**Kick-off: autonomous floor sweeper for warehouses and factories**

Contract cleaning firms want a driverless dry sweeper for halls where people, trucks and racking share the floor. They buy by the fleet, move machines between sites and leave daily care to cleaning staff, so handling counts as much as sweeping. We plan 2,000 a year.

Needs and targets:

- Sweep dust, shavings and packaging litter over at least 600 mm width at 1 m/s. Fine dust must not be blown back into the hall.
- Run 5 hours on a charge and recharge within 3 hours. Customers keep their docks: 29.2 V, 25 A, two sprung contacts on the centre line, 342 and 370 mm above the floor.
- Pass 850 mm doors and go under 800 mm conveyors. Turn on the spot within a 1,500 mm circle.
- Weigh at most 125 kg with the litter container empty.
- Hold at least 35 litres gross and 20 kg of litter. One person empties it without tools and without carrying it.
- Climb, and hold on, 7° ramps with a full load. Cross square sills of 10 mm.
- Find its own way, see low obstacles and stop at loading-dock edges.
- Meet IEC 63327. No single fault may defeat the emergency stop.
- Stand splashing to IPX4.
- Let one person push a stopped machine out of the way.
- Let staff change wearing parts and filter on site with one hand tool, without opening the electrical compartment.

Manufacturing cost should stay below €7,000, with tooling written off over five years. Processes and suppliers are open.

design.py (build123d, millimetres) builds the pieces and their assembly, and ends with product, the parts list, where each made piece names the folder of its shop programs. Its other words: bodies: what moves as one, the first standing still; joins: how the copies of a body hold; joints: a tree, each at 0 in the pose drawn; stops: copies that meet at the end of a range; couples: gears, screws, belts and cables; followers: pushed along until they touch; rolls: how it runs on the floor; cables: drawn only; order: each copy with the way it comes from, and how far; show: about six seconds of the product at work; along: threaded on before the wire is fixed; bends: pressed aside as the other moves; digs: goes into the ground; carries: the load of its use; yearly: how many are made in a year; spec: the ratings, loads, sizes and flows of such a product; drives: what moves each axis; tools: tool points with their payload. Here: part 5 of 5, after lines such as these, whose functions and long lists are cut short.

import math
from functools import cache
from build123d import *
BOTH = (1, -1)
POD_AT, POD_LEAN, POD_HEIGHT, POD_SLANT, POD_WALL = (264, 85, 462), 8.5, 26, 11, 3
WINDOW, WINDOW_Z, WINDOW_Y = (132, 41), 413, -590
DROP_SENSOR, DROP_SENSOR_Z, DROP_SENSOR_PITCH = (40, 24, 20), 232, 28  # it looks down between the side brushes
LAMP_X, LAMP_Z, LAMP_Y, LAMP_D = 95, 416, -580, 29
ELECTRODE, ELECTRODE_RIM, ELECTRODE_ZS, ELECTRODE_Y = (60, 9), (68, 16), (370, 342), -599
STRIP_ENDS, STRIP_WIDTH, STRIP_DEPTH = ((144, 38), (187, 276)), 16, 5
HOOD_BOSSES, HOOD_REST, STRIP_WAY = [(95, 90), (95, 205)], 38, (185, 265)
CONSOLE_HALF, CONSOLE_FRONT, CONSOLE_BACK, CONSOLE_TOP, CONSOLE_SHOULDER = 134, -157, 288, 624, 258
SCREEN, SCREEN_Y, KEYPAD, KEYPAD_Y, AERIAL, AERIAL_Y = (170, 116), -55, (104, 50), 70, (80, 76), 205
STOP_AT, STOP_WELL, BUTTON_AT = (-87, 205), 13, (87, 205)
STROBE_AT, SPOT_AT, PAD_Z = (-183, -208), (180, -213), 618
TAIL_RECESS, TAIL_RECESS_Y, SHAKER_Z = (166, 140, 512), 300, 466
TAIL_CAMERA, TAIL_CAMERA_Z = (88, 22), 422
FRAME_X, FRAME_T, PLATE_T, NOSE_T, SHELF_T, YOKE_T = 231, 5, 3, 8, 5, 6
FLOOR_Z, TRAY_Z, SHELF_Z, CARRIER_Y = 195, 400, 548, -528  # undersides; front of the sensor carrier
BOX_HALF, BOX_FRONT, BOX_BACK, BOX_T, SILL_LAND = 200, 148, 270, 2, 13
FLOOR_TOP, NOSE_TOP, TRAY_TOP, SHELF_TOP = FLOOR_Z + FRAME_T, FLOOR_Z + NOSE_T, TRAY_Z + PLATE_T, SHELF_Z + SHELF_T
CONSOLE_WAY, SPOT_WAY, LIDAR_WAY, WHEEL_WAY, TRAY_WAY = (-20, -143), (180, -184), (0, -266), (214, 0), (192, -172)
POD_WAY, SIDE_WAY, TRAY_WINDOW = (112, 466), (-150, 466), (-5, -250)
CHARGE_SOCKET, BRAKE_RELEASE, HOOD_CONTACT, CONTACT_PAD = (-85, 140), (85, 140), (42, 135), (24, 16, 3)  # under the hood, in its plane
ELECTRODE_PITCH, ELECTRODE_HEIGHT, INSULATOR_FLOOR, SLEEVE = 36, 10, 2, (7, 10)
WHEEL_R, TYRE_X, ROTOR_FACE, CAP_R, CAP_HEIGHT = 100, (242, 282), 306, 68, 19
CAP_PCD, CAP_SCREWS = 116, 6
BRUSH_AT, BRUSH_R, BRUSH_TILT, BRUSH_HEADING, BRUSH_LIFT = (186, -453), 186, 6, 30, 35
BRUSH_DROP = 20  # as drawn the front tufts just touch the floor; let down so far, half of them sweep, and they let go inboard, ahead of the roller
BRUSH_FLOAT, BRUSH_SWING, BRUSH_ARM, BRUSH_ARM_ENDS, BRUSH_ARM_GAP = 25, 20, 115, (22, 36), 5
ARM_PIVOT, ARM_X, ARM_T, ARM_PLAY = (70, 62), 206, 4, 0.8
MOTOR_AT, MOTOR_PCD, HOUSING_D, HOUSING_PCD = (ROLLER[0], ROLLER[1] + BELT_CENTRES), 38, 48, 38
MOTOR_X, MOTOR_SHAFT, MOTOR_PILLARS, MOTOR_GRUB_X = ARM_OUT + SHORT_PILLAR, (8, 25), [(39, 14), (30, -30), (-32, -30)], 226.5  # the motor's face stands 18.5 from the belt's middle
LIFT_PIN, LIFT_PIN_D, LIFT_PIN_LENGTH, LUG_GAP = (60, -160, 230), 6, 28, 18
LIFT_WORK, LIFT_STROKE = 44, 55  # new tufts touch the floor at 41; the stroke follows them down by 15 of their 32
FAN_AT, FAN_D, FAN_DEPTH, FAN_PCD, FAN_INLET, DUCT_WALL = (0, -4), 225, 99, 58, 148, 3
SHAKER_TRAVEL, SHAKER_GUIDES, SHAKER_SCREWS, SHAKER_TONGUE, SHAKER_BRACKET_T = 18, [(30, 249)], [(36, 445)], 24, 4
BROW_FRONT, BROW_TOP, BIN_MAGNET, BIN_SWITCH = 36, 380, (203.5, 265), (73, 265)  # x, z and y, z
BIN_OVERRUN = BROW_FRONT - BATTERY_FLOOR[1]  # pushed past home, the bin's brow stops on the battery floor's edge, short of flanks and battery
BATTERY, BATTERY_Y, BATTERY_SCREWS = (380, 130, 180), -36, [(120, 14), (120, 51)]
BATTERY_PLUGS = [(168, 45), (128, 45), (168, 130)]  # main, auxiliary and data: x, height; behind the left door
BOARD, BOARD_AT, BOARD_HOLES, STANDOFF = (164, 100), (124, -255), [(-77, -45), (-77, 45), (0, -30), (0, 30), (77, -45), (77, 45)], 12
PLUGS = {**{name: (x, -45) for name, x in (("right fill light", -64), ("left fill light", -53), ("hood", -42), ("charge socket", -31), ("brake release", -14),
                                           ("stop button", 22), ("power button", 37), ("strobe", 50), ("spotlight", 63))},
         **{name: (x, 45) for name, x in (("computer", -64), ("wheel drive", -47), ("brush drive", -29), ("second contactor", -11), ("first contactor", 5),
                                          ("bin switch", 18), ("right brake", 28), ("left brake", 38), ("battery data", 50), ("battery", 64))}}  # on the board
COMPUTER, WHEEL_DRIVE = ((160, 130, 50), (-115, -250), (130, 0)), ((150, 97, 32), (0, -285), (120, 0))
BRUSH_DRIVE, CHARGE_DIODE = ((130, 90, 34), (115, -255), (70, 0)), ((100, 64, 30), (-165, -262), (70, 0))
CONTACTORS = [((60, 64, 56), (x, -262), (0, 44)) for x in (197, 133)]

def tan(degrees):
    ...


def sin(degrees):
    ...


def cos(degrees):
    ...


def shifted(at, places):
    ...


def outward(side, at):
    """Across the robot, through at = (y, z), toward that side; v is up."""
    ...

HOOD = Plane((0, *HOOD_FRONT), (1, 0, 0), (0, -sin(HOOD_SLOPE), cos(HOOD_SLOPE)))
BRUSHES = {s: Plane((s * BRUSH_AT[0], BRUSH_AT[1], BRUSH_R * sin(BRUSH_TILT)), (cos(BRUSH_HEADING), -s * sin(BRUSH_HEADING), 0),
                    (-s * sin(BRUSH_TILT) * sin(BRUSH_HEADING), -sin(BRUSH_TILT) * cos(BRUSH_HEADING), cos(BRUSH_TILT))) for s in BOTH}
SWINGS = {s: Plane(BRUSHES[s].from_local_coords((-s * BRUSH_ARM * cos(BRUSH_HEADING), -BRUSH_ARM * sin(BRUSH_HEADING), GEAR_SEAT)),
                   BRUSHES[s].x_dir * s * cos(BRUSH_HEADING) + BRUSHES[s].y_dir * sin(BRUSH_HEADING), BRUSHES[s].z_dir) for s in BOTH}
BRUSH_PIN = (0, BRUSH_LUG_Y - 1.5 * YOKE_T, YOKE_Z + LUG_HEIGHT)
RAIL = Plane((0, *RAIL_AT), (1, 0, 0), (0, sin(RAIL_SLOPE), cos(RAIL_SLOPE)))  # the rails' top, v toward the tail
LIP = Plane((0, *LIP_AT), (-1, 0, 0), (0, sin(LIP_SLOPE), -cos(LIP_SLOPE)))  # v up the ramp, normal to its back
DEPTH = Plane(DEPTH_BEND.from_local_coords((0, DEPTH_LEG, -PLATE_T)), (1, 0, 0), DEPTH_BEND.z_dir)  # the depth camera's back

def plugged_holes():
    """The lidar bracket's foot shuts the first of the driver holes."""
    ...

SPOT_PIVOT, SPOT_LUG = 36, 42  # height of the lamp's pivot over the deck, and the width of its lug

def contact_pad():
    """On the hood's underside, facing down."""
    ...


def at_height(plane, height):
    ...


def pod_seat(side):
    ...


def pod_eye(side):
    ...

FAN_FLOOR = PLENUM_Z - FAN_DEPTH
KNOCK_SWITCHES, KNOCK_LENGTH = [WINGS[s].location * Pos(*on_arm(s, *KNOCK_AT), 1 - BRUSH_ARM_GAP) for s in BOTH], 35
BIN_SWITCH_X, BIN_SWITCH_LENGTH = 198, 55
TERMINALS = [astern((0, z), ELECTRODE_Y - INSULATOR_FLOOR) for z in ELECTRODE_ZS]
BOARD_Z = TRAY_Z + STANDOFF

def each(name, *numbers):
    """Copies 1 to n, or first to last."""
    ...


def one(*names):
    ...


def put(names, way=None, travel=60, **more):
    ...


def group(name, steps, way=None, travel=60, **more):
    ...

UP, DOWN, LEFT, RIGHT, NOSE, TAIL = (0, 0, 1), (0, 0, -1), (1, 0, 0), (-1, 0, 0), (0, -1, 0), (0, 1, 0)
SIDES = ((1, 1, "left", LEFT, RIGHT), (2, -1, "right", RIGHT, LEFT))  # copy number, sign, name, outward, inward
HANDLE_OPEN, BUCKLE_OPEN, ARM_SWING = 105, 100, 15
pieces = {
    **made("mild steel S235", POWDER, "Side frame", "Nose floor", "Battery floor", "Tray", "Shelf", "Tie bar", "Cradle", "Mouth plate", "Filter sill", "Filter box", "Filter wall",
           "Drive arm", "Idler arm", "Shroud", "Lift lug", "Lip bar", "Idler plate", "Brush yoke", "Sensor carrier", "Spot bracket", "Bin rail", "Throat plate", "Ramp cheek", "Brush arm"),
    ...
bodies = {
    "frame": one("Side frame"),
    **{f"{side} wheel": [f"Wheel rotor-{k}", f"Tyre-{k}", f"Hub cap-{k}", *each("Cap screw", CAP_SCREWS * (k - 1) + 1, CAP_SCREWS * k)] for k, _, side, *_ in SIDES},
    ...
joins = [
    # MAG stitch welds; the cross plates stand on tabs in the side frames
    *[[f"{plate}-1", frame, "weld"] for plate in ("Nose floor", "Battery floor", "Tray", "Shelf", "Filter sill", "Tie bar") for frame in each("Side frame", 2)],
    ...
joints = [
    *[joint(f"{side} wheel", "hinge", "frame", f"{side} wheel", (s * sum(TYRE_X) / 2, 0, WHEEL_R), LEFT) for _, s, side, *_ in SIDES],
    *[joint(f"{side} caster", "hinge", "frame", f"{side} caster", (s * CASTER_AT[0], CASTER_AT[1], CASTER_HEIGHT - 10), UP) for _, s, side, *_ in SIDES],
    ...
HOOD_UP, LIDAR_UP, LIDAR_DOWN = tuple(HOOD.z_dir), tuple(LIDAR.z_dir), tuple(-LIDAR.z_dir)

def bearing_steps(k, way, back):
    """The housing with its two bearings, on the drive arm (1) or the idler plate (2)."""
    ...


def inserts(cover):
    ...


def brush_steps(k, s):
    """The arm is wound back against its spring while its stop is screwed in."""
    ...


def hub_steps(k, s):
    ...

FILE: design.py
def flank_steps(k, s, side, out, back):
    """The flank goes on when all that lies behind it is in, and the wheel after it, from below."""
    seat, eye = pod_seat(s).z_dir, Plane(pod_eye(s)).z_dir
    pod = [put(f"{side.title()} pod-1"), put(f"Pod window-{k}", tuple(eye), 10), put(f"Side camera-{k}", path=[list(eye * -2), list(seat * -40)])]
    flank = [put(f"{side.title()} flank-1"), put(inserts(f"{side.title()} flank"), back, 20), put([*each("Flank pillar", 2 * k - 1, 2 * k), f"Short pillar-{k}"], back, 20),
             *group(f"{side} pod", pod, tuple(seat), 40), put(each("Pod screw", 2 * k - 1, 2 * k), tuple(-seat), 30)]
    return [put(each("Flank buffer", 6 * k - 5, 6 * k), out, 20), *group(f"{side} flank", flank, out, 200), put([*each("Flank screw", 2 * k - 1, 2 * k), f"Flank screw-{4 + k}"], back, 20),
            put([f"Wheel stator-{k}", f"Wheel rotor-{k}", f"Tyre-{k}"], path=[[4 * s, 0, 0], [0, 0, -220]]), put(f"Axle clamp-{k}", DOWN, 100), put(each("Axle screw", 2 * k - 1, 2 * k), DOWN, 40)]


order = [
    *group("frame", [
        *group("filter box", [put("Filter box-1"), put(each("Shaker nut", 2), TAIL, 20), put("Filter wall-1", NOSE), put(each("Filter nut", 2), NOSE, 20), put("Filter sill-1", DOWN), put("Shelf-1", UP)]),
        put("Side frame-1", LEFT), put("Tray-1", RIGHT), put("Nose floor-1", RIGHT), put("Tie bar-1", RIGHT),
        *group("cradle", [put("Battery floor-1"), put("Cradle-1", DOWN), put("Mouth plate-1", NOSE), put("Throat plate-1", NOSE), put(each("Bin rail", 2), TAIL, 80)], RIGHT),
        put("Side frame-2", RIGHT)]),
    put(each("Standoff", 6), DOWN, 20), put(each("Hood peg", 2), HOOD_UP, 20),
    put([*each("Floor grommet", 2), *each("Shelf grommet", 3), "Tray grommet-1"], UP, 20), put("Side grommet-1", LEFT, 20), put("Side grommet-2", RIGHT, 20),
    put("Mouth seal-1", TAIL, 400), put("Hatch seal-1", path=[[0, 0, -20], [0, 300, 0]]),
    *[step for k, _, _, out, back in SIDES for step in (put(f"Axle block-{k}", DOWN, 120), put(each("Block screw", 4 * k - 3, 4 * k), out, 30))],
    put(each("Caster post", 2), DOWN, 120), put(each("Post screw", 2), UP, 40),
    put("Brush drive-1", path=[[0, 0, -20], [0, -300, 0]]), put(each("Box screw", 3, 4), UP, 20), put("Computer-1", path=[[0, 0, 10], [0, -400, 0]]), put(each("Box screw", 2), DOWN, 20),
    *group("power board", [put("Power board-1"), put("Reserve battery-1", UP, 20)], path=[[0, 0, 10], [0, -400, 0]]), put(each("Board screw", 6), UP, 20), put("Board cover-1", path=[[0, 0, 30], [0, -400, 0]]), put(each("Cover screw", 2), UP, 20),
    put([*one("Wheel drive", "Charge diode"), *each("Contactor", 2)], path=[[0, 0, 20], [0, -300, 0]]), put(each("Floor screw", 8), DOWN, 20),
    put(one("Charge socket", "Brake release", "Hood socket"), HOOD_UP), put([*each("Shelf nut", 2), "Socket nut-1"], tuple(-HOOD.z_dir), 40),
    put(one("Roller actuator", "Roller actuator rod"), DOWN, 400), put(each("Actuator screw", 2), UP, 20),
    *group("carriage", [
        *group("arms", [put("Shroud-1"), put(each("Lift lug", 2), UP), put("Drive arm-1", RIGHT),
                        *group("ramp", [put("Lip bar-1"), put(each("Ramp cheek", 2), tuple(-LIP.z_dir))], LEFT), put("Idler arm-1", LEFT)]),
        put("Pivot bush-1", LEFT, 20), put("Pivot bush-2", RIGHT, 20), put("Pivot pin-1", LEFT, 20), put("Pivot pin-2", RIGHT, 20), put("Top flap-1", UP, 30),
        put("Floor lip-1", tuple(LIP.z_dir), 20), put("Lip clamp-1", tuple(LIP.z_dir), 20), put(each("Lip screw", 5), tuple(LIP.z_dir), 20),
        *bearing_steps(1, RIGHT, LEFT),
        *group("drive shaft", [put("Drive shaft-1"), put("Dog pin-1", NOSE, 40)], LEFT),
        put(each("Motor pillar", 3), RIGHT, 20),
        *group("roller motor", [put("Motor plate-1"), put(one("Roller motor", "Roller motor shaft"), LEFT, 40), put(each("Roller motor screw", 4), RIGHT, 20)], RIGHT, 120), put(each("Motor plate screw", 3), RIGHT, 20),
        put("Roller pulley-1", RIGHT, 40), put("Pulley pin-1", NOSE, 40),
        # the belt is hung on the small pulley, and slides over the plain big one with it
        *group("belt", [put("Motor pulley-1"), put("Belt-1", in_place="wound")], RIGHT, 40), put("Pulley set screw-1", TAIL, 20),
        put("Belt guard-1", RIGHT), put(each("Belt guard screw", 2), RIGHT), put("Roller-1", LEFT, 420),
        *group("idler", [put("Idler plate-1"), *bearing_steps(2, LEFT, RIGHT), *group("idler shaft", [put("Idler shaft-1"), put("Dog pin-2", NOSE, 40)], RIGHT), put("Idler washer-1", LEFT, 20), put("Idler end screw-1", LEFT, 20)], LEFT),
        put(each("Idler screw", 2), LEFT, 20)], DOWN, 400, turn={"at": [0, *ARM_PIVOT], "axis": list(LEFT), "angle": 19}),
    put("Pivot screw-1", LEFT, 30), put("Pivot screw-2", RIGHT, 30), put("Lift pin-1", LEFT, 200),
    *[put([f"Caster stem-{k}", f"Caster fork-{k}", f"Caster wheel-{k}"], DOWN, 40) for k in (1, 2)],
    *group("brush unit", [put("Brush yoke-1"), put(each("Linear bush", 2), UP), put(each("Bush screw", 4), UP, 20), *brush_steps(1, 1), *brush_steps(2, -1),
                          put(one("Brush actuator", "Brush actuator rod"), UP, 40), put("Clevis pin-1", TAIL, 30), put("Clevis clip-1", RIGHT, 20), put(each("Guide rod", 2), UP, 170)], NOSE, 250),
    put(each("Guide screw", 2), UP, 25), put(each("Guide screw", 3, 4), DOWN, 25), put(each("Actuator screw", 3, 4), DOWN, 20),
    *group("nose", [
        put("Sensor carrier-1"), put(each("Carrier nut", 2), UP, 20), put("Carrier grommet-1", TAIL, 20), put(one("Front camera", "Drop sensor"), NOSE),
        *group("depth camera", [put("Camera bracket-1"), put("Depth camera-1", tuple(DEPTH.z_dir), 20), put(each("Camera screw", 7, 8), tuple(-DEPTH.z_dir), 20)], NOSE), put(each("Camera screw", 6), TAIL, 20),
        *group("surround", [put("Surround-1"), put(inserts("Surround"), TAIL, 20), put(each("Surround pillar", 4), TAIL, 20)], NOSE, 100), put(each("Surround screw", 4), TAIL, 20),
        *group("front panel", [put("Front panel-1"), put(inserts("Front panel"), TAIL, 20), put(each("Panel pillar", 6), TAIL, 20),
                               put(one("Centre window", "Upper window"), NOSE, 40), put("Camera pane-1", NOSE, 40), put(each("Fill light", 2), NOSE), put(each("Lamp nut", 2), TAIL, 40),
                               put(each("Insulator", 2), NOSE, 20), put(each("Electrode", 2), NOSE, 20), put(each("Electrode screw", 4), TAIL, 20),
                               *(put(each(name, 2), TAIL, 30) for name in ("Terminal sleeve", "Cable lug", "Terminal screw"))], NOSE, 100),
        put(each("Panel screw", 6), TAIL, 25)], NOSE, 120),
    put(each("Floor screw", 9, 10), DOWN, 20), put(each("Carrier screw", 2), HOOD_UP, 20), *hub_steps(1, 1), *hub_steps(2, -1),
    *group("tail", [put("Tail cover-1"), put("Tail camera-1", TAIL, 40)], TAIL, 120),
    put(each("Tail screw", 4), NOSE, 25),
    *group("fan", [put("Fan housing-1"), put(one("Fan motor", "Impeller"), UP, 110), put(each("Fan motor screw", 4), DOWN, 20), put("Plenum-1", UP, 110), put(each("Fan screw", 4), DOWN, 30)],
           path=[[0, -SILL_LAND - 1, 0], [0, 0, -161], [0, 36, 0], [0, 0, -12], [0, 420, 0]]),
    put(each("Plenum screw", 6), UP, 25), put(["Console grommet-1", *each("Blanking plug", len(plugged_holes()))], UP, 20), put("Bin switch-1", LEFT), put("Switch nut-3", LEFT, 30),
    *group("lidar", [put("Lidar bracket-1"), put(one("Lidar", "Lidar dome"), LIDAR_UP), put(each("Lidar screw", 4), LIDAR_DOWN, 20),
                     *group("plinth", [put("Plinth-1"), put("Lidar guard-1", LIDAR_UP), put(each("Guard screw", 2), LIDAR_DOWN, 20)], LIDAR_UP, 70), put(each("Plinth screw", 4), LIDAR_DOWN, 20)], UP),
    put(each("Bracket screw", 4), UP, 20),
    *group("deck", [
        put("Deck-1"),
        *group("console", [put("Console-1"), put(one("Screen", "Keypad", "Aerial", "Stop button", "Power button"), UP, 40), put(one("Stop nut", "Button nut"), DOWN, 40), put("Stop contacts-1", DOWN, 40)], UP),
        put(each("Console screw", 4), DOWN, 25), put(one("Strobe base", "Strobe lens"), UP), put(each("Strobe screw", 2), DOWN, 20),
        put("Spot bracket-1", UP), put("Spot foot screw-1", UP, 20), put("Spot nut-1", DOWN, 20), put("Spotlight-1", UP), put("Spot screw-1", LEFT, 20), put("Spot screw-2", RIGHT, 20)], UP, 150),
    put(each("Deck screw", 4), UP, 80),
    *group("handle", [put("Push handle-1"), *[step for k, _, _, out, _ in SIDES for step in (put([f"Hinge foot-{k}", f"Hinge tang-{k}"], DOWN), put(each("Handle pin", 2 * k - 1, 2 * k), out, 40))]], UP, 90),
    put(each("Hinge screw", 4), path=[[0, 0, -200], [0, 200, 0]]),
    *group("shaker", [put("Shaker bracket-1"), put("Shaker-1", UP, 20), put(each("Shaker guide", 2), UP, 20), put(each("Shaker comb", 2), UP, 20), put(each("Comb screw", 4), UP, 20)],
           path=[[0, -60, 0], [0, 0, -200]]), put(each("Shaker screw", 2), NOSE, 20), put("Shaker grip-1", TAIL, 30),
    put("Filter-1", path=[[0, 0, -200], [0, 300, 0]]), put(each("Filter screw", 2), path=[[0, 14, 0], [0, 0, -200]]),
    put("Battery-1", path=[[0, 0, 3], [0, 450, 0]]), put(each("Battery screw", 4), DOWN, 30),
    *[step for side in SIDES for step in flank_steps(*side)],
    *group("hood", [put("Hood-1"), put(one("Left light strip", "Right light strip"), HOOD_UP, 20), put("Contact pad-1", tuple(-HOOD.z_dir), 20)], path=[list(HOOD.z_dir * 10), [0, -20, 0], [0, -100, 80]]),
    put(one("Latch cup", "Latch knob"), HOOD_UP),
    *group("bin", [put("Bin-1"), *(put(name, path=[[0, 230, 0], [0, 0, 350]]) for name in one("Mouth flap", "Flap clamp")), put(each("Flap screw", 4), NOSE, 20), put("Bin magnet-1", NOSE, 20), put("Magnet nut-1", path=[[0, 20, 0], [-100, 90, 0], [0, 0, 200]]),
                   put(each("Backing plate", 2), path=[[0, -100, 0], [0, 0, 320]]), put("Trolley handle-1", TAIL), put(each("Tube clamp", 4), TAIL), put(each("Clamp screw", 8), TAIL, 40),
                   *[put([f"Bin wheel fork-{k}", f"Bin wheel-{k}"], TAIL) for k in (1, 2)], put(each("Fork screw", 4), TAIL, 50), put(each("Buckle keeper", 2), TAIL), put(each("Keeper screw", 4), TAIL, 40)], tuple(RAIL.y_dir), 420),
    *[put([f"Buckle base-{k}", f"Buckle lever-{k}"], (0, cos(18), sin(18))) for k in (1, 2)], put(each("Buckle screw", 4), TAIL),
    *[put([f"Brush disc-{k}", f"Side brush-{k}", f"Brush ring-{k}"], tuple(-BRUSHES[s].z_dir), 15) for k, s, *_ in SIDES],
    *[step for k, _, side, out, _ in SIDES for step in (put(f"Hub cap-{k}", out), put(each("Cap screw", CAP_SCREWS * (k - 1) + 1, CAP_SCREWS * k), out, 30),
                                                        put(f"{side.title()} door-1", out, 80), put(each("Door screw", 2 * k - 1, 2 * k), out, 80))],
]


def cable(d, colour, *corners, on="frame", loose=0):
    """A lead with round bends. Its first end is on that body, and it hangs free round its first loose corners."""
    spots, through = [Vector(p) for p in corners], []
    ways = [(b - a).normalized() for a, b in zip(spots, spots[1:])]
    for spot, come, go in list(zip(spots[1:], ways, ways[1:]))[loose:]:
        lead = 3.2 * d * tan(come.get_angle(go) / 2)
        through += [("frame", spot - come * lead, come), ("frame", spot + go * lead, go)]
    return {"d": d, "finish": f"{colour} rubber", "through": [[body, list(p), list(way)] for body, p, way in [(on, spots[0], ways[0]), *through, ("frame", spots[-1], ways[-1])]]}


def socket(box, z, x, side, out):
    """A socket x from a box's middle, on its nose (-1) or tail (1) side, and the corner in front of it."""
    (_, depth, _), at, _ = box
    return [(at[0] + x, at[1] + side * (depth / 2 + 5 + step), z) for step in (0, out)]


def computer(x, side, out=20):
    return socket(COMPUTER, TRAY_TOP + 12, x, side, out)


def wheel_drive(x, side, out=26):
    return socket(WHEEL_DRIVE, NOSE_TOP + 12, x, side, out)[::-1]


def brush_drive(x, side, out):
    return socket(BRUSH_DRIVE, TRAY_Z - 12, x, side, out)[::-1]


def contactor(k, x, side, out=26):
    return socket(CONTACTORS[k], NOSE_TOP + 12, x, side, out)[::-1]


def charge_diode(x, side, out=20):
    return socket(CHARGE_DIODE, NOSE_TOP + 12, x, side, out)[::-1]


def plug(name, z):
    """A socket of the power board, and a corner above it."""
    return riser(shifted(BOARD_AT, [PLUGS[name]])[0], BOARD_Z + 1.6, z)


def through_tray(name, z, aside, low):
    """From a socket of the power board, down through the tray."""
    return [*plug(name, z), *riser(TRAY_WAY, z, low, aside)]


def battery_plug(k, out):
    x, z = BATTERY_PLUGS[k]
    return [(x, BATTERY_Y - BATTERY[1] / 2 - 8 - step, FLOOR_TOP + z) for step in (0, out)]


def riser(at, low, high, aside=(0, 0)):
    return [(at[0] + aside[0], at[1] + aside[1], z) for z in (low, high)]


def under_shelf(at):
    """The back of a unit in the shelf's slope, and the corner under it."""
    return [HOOD.from_local_coords((*at, -HOOD_REST - w)) for w in (32, 62)]


def side_way(s, dz=0):
    """Out through the side frame, ahead of the fan."""
    return [(s * x, SIDE_WAY[0], SIDE_WAY[1] + dz) for x in (205, 246)]


def pod_lead(s):
    return [*side_way(s, 3), (s * 246, *POD_WAY), (s * 272, *POD_WAY), Plane(pod_eye(s)).from_local_coords((0, 0, -POD_WALL - 9))]


def axle_way(s, y, z):
    """From the hub motor, through its axle and the battery floor, to the front of the battery at that height."""
    x, way = s * 200, s * WHEEL_WAY[0]
    return [(s * 240, y, WHEEL_R), (x, y, WHEEL_R), (x, y, 135), *riser((way, WHEEL_WAY[1] + y), 172, z), (way, -118, z)]


def along(place, *heights):
    return [(place * Pos(0, 0, height)).position for height in heights]


def gearmotor_lead(s):
    return [SWINGS[s].from_local_coords((BRUSH_ARM, s * r, YOKE_T + 90)) for r in (28.5, 60)]

# Rails
#   25.6 V, 50 A     battery (main fuse and protection board inside) to the first contactor and on to the second, 2 x 6 mm2
#   25.6 V, drives   second contactor to the wheel drive (2 x 6 mm2, 2 x 25 A peak) and the brush drive (2 x 6 mm2, 18 A, 35 A peak);
#                    the board precharges this rail through Q11 and 22 ohm, only while both stop contacts are shut, and gives up after a second
#   29.2 V, 25 A     electrodes, by sleeve and lug, and the socket under the hood, to the charge diode and on to the battery, 6 mm2 each;
#                    the diode keeps both inputs dead, and needs no supply, so a flat or switched-off robot charges too
#   25.6 V, 5 A      battery (auxiliary fuse inside) to the power board; fuse F1, and Q1, which the power button turns on and the controller holds until the computer has shut down
#   25.6 V, 2 A      power board, fuse F2, to the computer, which gives 12 V, 1 A to lidar and screen, and 5 V, 2 A to cameras, drop sensor and keypad
#   25.6 V, 1.5 A    power board, fuse F4, to the stop chain: contactor coils, brakes, precharge and the drives' enable inputs
#   25.6 V, 1 A      power board, fuse F5 ahead of Q1, and a diode that keeps the reserve battery from draining into a flat main one, to the brake release, which works with the robot switched off;
#                    if the battery is flat, the reserve battery on the board feeds it through a diode; it is charged from the main one through another diode and 100 ohm
#   3.3 V, 0.1 A     U1 on the power board, for its controller and the CAN bus to the computer, both drives and the battery, which reports charge, current and temperature
# Loads
#   hub motors and encoders: wheel drive; their spring-applied brakes: power board, between the two stop contacts; two leads through each hollow axle
#   side brush motors, roller motor, fan (each with Hall sensors), both actuators (with end switches and encoders), knock switches (which stop the wheels): brush drive, one lead each
#   stop button: two channels, one above and one below the coils; each alone shuts the brakes, takes both drives' enable and the precharge away, and drops a contactor
#   brake release: its NC contact lies ahead of the stop button, so the robot can't drive with its brakes freed
#   bin switch and the charge socket's contact: in series with the first contactor's coil and the enable inputs; the controller reads each link of the chain, and both mirror contacts
#   strobe, spotlight, fill lights, light strips: low-side switches Q4 to Q7 on the power board, and a resettable fuse for each socket; the hood lifts off its spring pins
#   lidar (Ethernet), five cameras, drop sensor, screen, keypad (USB) and aerial (coaxial): computer, one lead each
cables = [
    # power
    cable(8, "red", *battery_plug(0, 30), *contactor(0, 0, 1, 32)),
    cable(8, "red", *contactor(0, 0, -1)[::-1], *contactor(1, 0, -1)),
    cable(8, "red", *contactor(1, -20, 1, 28)[::-1], *wheel_drive(60, 1, 34.5)),
    cable(7, "red", *contactor(1, -20, -1, 29)[::-1], *brush_drive(10, -1, 23)),
    cable(5, "red", *through_tray("battery", 436, (12, -2), 345), *battery_plug(1, 20)[::-1]),
    *[cable(5, colour, TERMINALS[k].from_local_coords((-12, 0, SLEEVE[1] + 12)), (12, -560, z), (x, -500, 372), (x, -440, 385), (x, -350, 385), (x - 60, -325, 335), *charge_diode(socket_x, -1, 24))
      for k, colour, z, x, socket_x in zip((0, 1), ("red", "black"), ELECTRODE_ZS, (-24, -32), (40, 20))],
    cable(6, "red", *under_shelf(CHARGE_SOCKET), *riser(TRAY_WINDOW, 474, 330, (-12, -40)), (-165, -322, 300), *charge_diode(0, -1, 23)),
    cable(6, "red", *charge_diode(0, 1)[::-1], (-165, -205, 265), (217, -205, 265), *contactor(0, 20, 1, 20)),
    # motors and brakes
    *[cable(5, "black", *axle_way(s, 1.6, 285), (x, -118, 285), (x, -205.5, 285), *wheel_drive(x, 1)) for s, x in ((1, 0), (-1, -40))],
    cable(3, "grey", *axle_way(1, -2.6, 298), *through_tray("left brake", 454, (-2, 12), 350)[::-1]),
    cable(3, "grey", *axle_way(-1, -2.6, 298), (150, -118, 298), *through_tray("right brake", 460, (-9, 10), 350)[::-1]),
    cable(5, "black", *gearmotor_lead(1), *brush_drive(30, -1, 30), on="left brush arm", loose=1),
    cable(5, "black", *gearmotor_lead(-1), (-150, -345, 360), (20, -345, 360), *brush_drive(-50, -1, 35), on="right brush arm", loose=1),
    cable(3, "grey", *along(KNOCK_SWITCHES[0], KNOCK_LENGTH, 70), (120, -400, 345), (165, -345, 365), *brush_drive(50, -1, 22), on="yoke", loose=1),
    cable(3, "grey", *along(KNOCK_SWITCHES[1], KNOCK_LENGTH, 70), (-120, -400, 345), (-110, -352, 352), (105, -352, 352), *brush_drive(-10, -1, 40), on="yoke", loose=1),
    cable(5, "black", (96 - MOTOR_X, *MOTOR_AT), (-55, *MOTOR_AT), (-55, MOTOR_AT[0], 310), (-160, MOTOR_AT[0], 310), (-160, -187, 345), (125, -187, 345), *brush_drive(10, 1, 18), on="carriage", loose=2),
    cable(4, "black", (0, BRUSH_PIN[1] + 20, 480), (0, -340, 480), *riser(TRAY_WINDOW, 440, 370, (10, -50)), (50, -340, 370), *brush_drive(-30, -1, 35)),
    cable(4, "black", (LIFT_PIN[0] + 20, LIFT_PIN[1], TRAY_Z - 12), *brush_drive(-10, 1, 45)),
    cable(5, "black", *riser(FAN_AT, FAN_FLOOR + DUCT_WALL, TRAY_Z - 12), (145, -135, TRAY_Z - 12), *brush_drive(30, 1, 50)),
    # power board
    *[cable(4, "grey", *through_tray(name, z, aside, 335), (x, -195, 290), *contactor(k, socket_x, 1, 30))
      for k, name, z, aside, x, socket_x in ((0, "first contactor", 472, (2, -4), 177, -20), (1, "second contactor", 478, (-6, -4), 153, 20))],
    cable(3, "grey", *through_tray("battery data", 446, (6, 10), 365), *battery_plug(2, 20)[::-1]),
    cable(3, "grey", *through_tray("bin switch", 466, (12, 7), 360), (222, -125, 312), (222, -30, 312), (268, 20, 280), *along(at_height(outward(1, BIN_SWITCH), BIN_SWITCH_X), 70, BIN_SWITCH_LENGTH)),
    cable(4, "grey", *plug("wheel drive", 462), *riser(TRAY_WINDOW, 462, 300, (15, -20)), (20, -210, 270), *wheel_drive(20, 1, 21.5)),
    cable(4, "grey", *through_tray("brush drive", 484, (-13, 3), TRAY_Z - 12), brush_drive(50, 1, 20)[1]),
    cable(5, "grey", *plug("computer", 440), (25, -150, 440), *computer(70, 1, 25)[::-1]),
    cable(4, "yellow", *plug("stop button", 490), *riser(CONSOLE_WAY, 520, 594, (-6, -5)), (STOP_AT[0], 0, 594), (STOP_AT[0], STOP_AT[1] - 20, 594)),
    cable(3, "grey", *plug("power button", 498), *riser(CONSOLE_WAY, 526, 591, (6, -5)), (BUTTON_AT[0], 0, 591), *riser(BUTTON_AT, 591, CONSOLE_TOP - 22)),
    cable(4, "black", *plug("strobe", 505), *riser(STROBE_AT, 505, PAD_Z)),
    cable(4, "black", *plug("spotlight", 490), *riser(SPOT_WAY, 520, PAD_Z + SPOT_PIVOT + 3), (SPOT_AT[0], SPOT_AT[1] + 11, PAD_Z + SPOT_PIVOT + 3)),
    *[cable(3, "black", *plug(f"{side} fill light", 446), (s * LAMP_X, -370, 446), (s * LAMP_X, -490, LAMP_Z), (s * LAMP_X, LAMP_Y + 30, LAMP_Z)) for _, s, side, *_ in SIDES],
    *[cable(3, "grey", *plug(name, z), *under_shelf(at)[::-1]) for name, z, at in (("hood", 462, HOOD_CONTACT), ("charge socket", 454, CHARGE_SOCKET), ("brake release", 470, BRAKE_RELEASE))],
    *[cable(3, "black", *(HOOD.from_local_coords(p) for p in ((s * STRIP_WAY[0], STRIP_WAY[1], -STRIP_DEPTH), (s * STRIP_WAY[0], STRIP_WAY[1], -22), (s * 110, 235, -22), (HOOD_CONTACT[0] + s * 5, 225, -14))),
            contact_pad().from_local_coords((s * 5, -CONTACT_PAD[1] / 2, CONTACT_PAD[2]))) for s in BOTH],
    # computer
    cable(5, "blue", *computer(70, -1, 25), (-45, -345, 465), *riser(LIDAR_WAY, 520, 596.6)),
    *[cable(4, "black", *computer(x, -1, 30), (-45, -470, z), (0, -505, z), (0, y, z)) for x, y, z in ((50, CARRIER_Y, WINDOW_Z), (30, DEPTH.origin.Y, DEPTH.origin.Z))],
    cable(3, "black", *computer(10, -1, 30), (-105, -470, 415), (0, -510, 350), *riser((0, CARRIER_Y - DROP_SENSOR[2] / 2), 320, DROP_SENSOR_Z + DROP_SENSOR[1] / 2)),
    cable(3, "black", *computer(50, 1, 14), (-65, -166, 469), *pod_lead(1)),
    cable(3, "black", *computer(-50, 1, 30), *pod_lead(-1)),
    cable(3, "black", *computer(-70, 1, 30), *side_way(-1, -3), (-246, -110, 425), (-246, 200, 425), (-212, 230, 445), (-212, 279, 445), (-60, 279, 445), (0, 279, TAIL_CAMERA_Z), (0, TAIL_RECESS_Y - 6, TAIL_CAMERA_Z)),
    cable(4, "black", *computer(30, 1), (-85, -160, 485), *riser(CONSOLE_WAY, 515, 593, (6, 6)), *riser((0, SCREEN_Y), 593, CONSOLE_TOP - 17)),
    cable(3, "black", *computer(10, 1), (-105, -160, 495), *riser(CONSOLE_WAY, 528, 598, (-6, 6)), *riser((0, KEYPAD_Y), 598, CONSOLE_TOP - 3)),
    cable(3, "black", *computer(-10, 1), (-125, -160, 512), *riser(CONSOLE_WAY, 539, 603), (30, 100, 603), *riser((0, AERIAL_Y), 603, CONSOLE_TOP - 3)),
]

product = {
    "name": "Beetle autonomous floor sweeper",
    "yearly": 2000,
    "pieces": pieces,
    "bodies": bodies,
    "joins": joins,
    "joints": joints,
    "stops": [
        *[{"joint": "brush lift", "at": at, "between": one("Brush actuator rod", "Brush actuator")} for at in (-BRUSH_DROP, BRUSH_LIFT)],
        *[{"joint": "brush float", "at": at, "between": one("Brush yoke", "Clevis pin")} for at in (0, BRUSH_FLOAT)],
        *[{"joint": f"{side} brush arm", "at": at, "between": [f"Swing stop-{k}", "Brush yoke-1"]} for k, _, side, *_ in SIDES for at in (0, BRUSH_SWING)],
        *[{"joint": "roller lift", "at": at, "between": one("Roller actuator rod", "Roller actuator")} for at in (0, LIFT_STROKE)],
        *[{"joint": "shaker", "at": s * SHAKER_TRAVEL, "between": one("Shaker", "Shaker guide")} for s in BOTH],
        {"joint": "push handle", "at": 0, "between": one("Push handle", "Deck")},
        {"joint": "bin", "at": -BIN_OVERRUN, "between": one("Bin", "Battery floor")},
    ],
    "followers": [{"joint": "roller arms", "between": one("Lift lug", "Lift pin"), "toward": 1}],
    # the tufts wipe past a caster that has swung round
    "bends": [one("Top flap", "Throat plate"), *[[comb, "Filter-1"] for comb in each("Shaker comb", 2)], *[[f"Side brush-{k}", f"{part}-{k}"] for k in (1, 2) for part in ("Caster wheel", "Caster fork")]],
    "couples": [{"follows": "roller", "drive": "roller motor", "between": one("Roller pulley", "Motor pulley"), "belt": "Belt-1"}],
    "rolls": {"along": NOSE, "wheels": [[f"{side} {name}", f"{piece}-{k}"] for k, _, side, *_ in SIDES for name, piece in (("wheel", "Tyre"), ("caster wheel", "Caster wheel"))]},
    "drives": [
        # the drive ramps at 0.8 m/s2, a third of what would lift the casters with a full bin; peak torque serves for ramps and thresholds
        *[{"joint": f"{side} wheel", "by": [f"Wheel stator-{k}", f"Wheel rotor-{k}"], "rated": 9, "peak": 24, "speed": 690, "brake": True} for k, _, side, *_ in SIDES],
        *[{"joint": f"{side} brush", "by": [f"Gearmotor-{k}", f"Gearmotor shaft-{k}"], "rated": 2.6, "peak": 6, "speed": 720, "brake": False} for k, _, side, *_ in SIDES],
        {"joint": "roller motor", "by": one("Roller motor", "Roller motor shaft"), "rated": 0.47, "peak": 1.2, "speed": 16200, "brake": False},
        {"joint": "fan", "by": one("Fan motor", "Impeller"), "rated": 0.45, "peak": 0.7, "speed": 17400, "brake": False},
        # the actuators hold by their self-locking screws, not by brakes
        {"joint": "brush lift", "by": one("Brush actuator", "Brush actuator rod"), "rated": 400, "peak": 500, "speed": 10, "brake": True},
        {"joint": "roller lift", "by": one("Roller actuator", "Roller actuator rod"), "rated": 400, "peak": 500, "speed": 10, "brake": True},
    ],
    "digs": [*each("Side brush", 2), "Roller-1"],
    "tools": [{"on": "Bin-1", "at": [0, 165, 200], "payload_kg": 20}],  # the litter in a full bin
    "carries": [{"on": ["Bin-1"], "newtons": 200}],
    "cables": cables,
    "order": order,
    "show": [
        {"move": {"roller lift": LIFT_WORK, "brush lift": -BRUSH_DROP, "left brush": 360, "right brush": 360, "roller motor": 1080, "fan": 720}, "seconds": 1},
        {"light": True, "seconds": 0.3},
        {"move": {"roll": 700, "left brush": 1440, "right brush": 1440, "roller motor": 6480, "fan": 3600}, "seconds": 2.5, "steady": True},
        {"move": {"roller lift": 0, "brush lift": BRUSH_LIFT}, "seconds": 0.8},
        {"move": {"shaker": SHAKER_TRAVEL}, "seconds": 0.3},
        {"move": {"shaker": -SHAKER_TRAVEL}, "seconds": 0.3},
        {"move": {"left buckle": BUCKLE_OPEN, "right buckle": BUCKLE_OPEN}, "seconds": 0.3},
        {"move": {"bin": 200}, "seconds": 0.6},
    ],
    "spec": {"size": [750, 990, 680], "grams": 112000, "volts": 25.6, "watts": 300, "run_hours": 5},
}
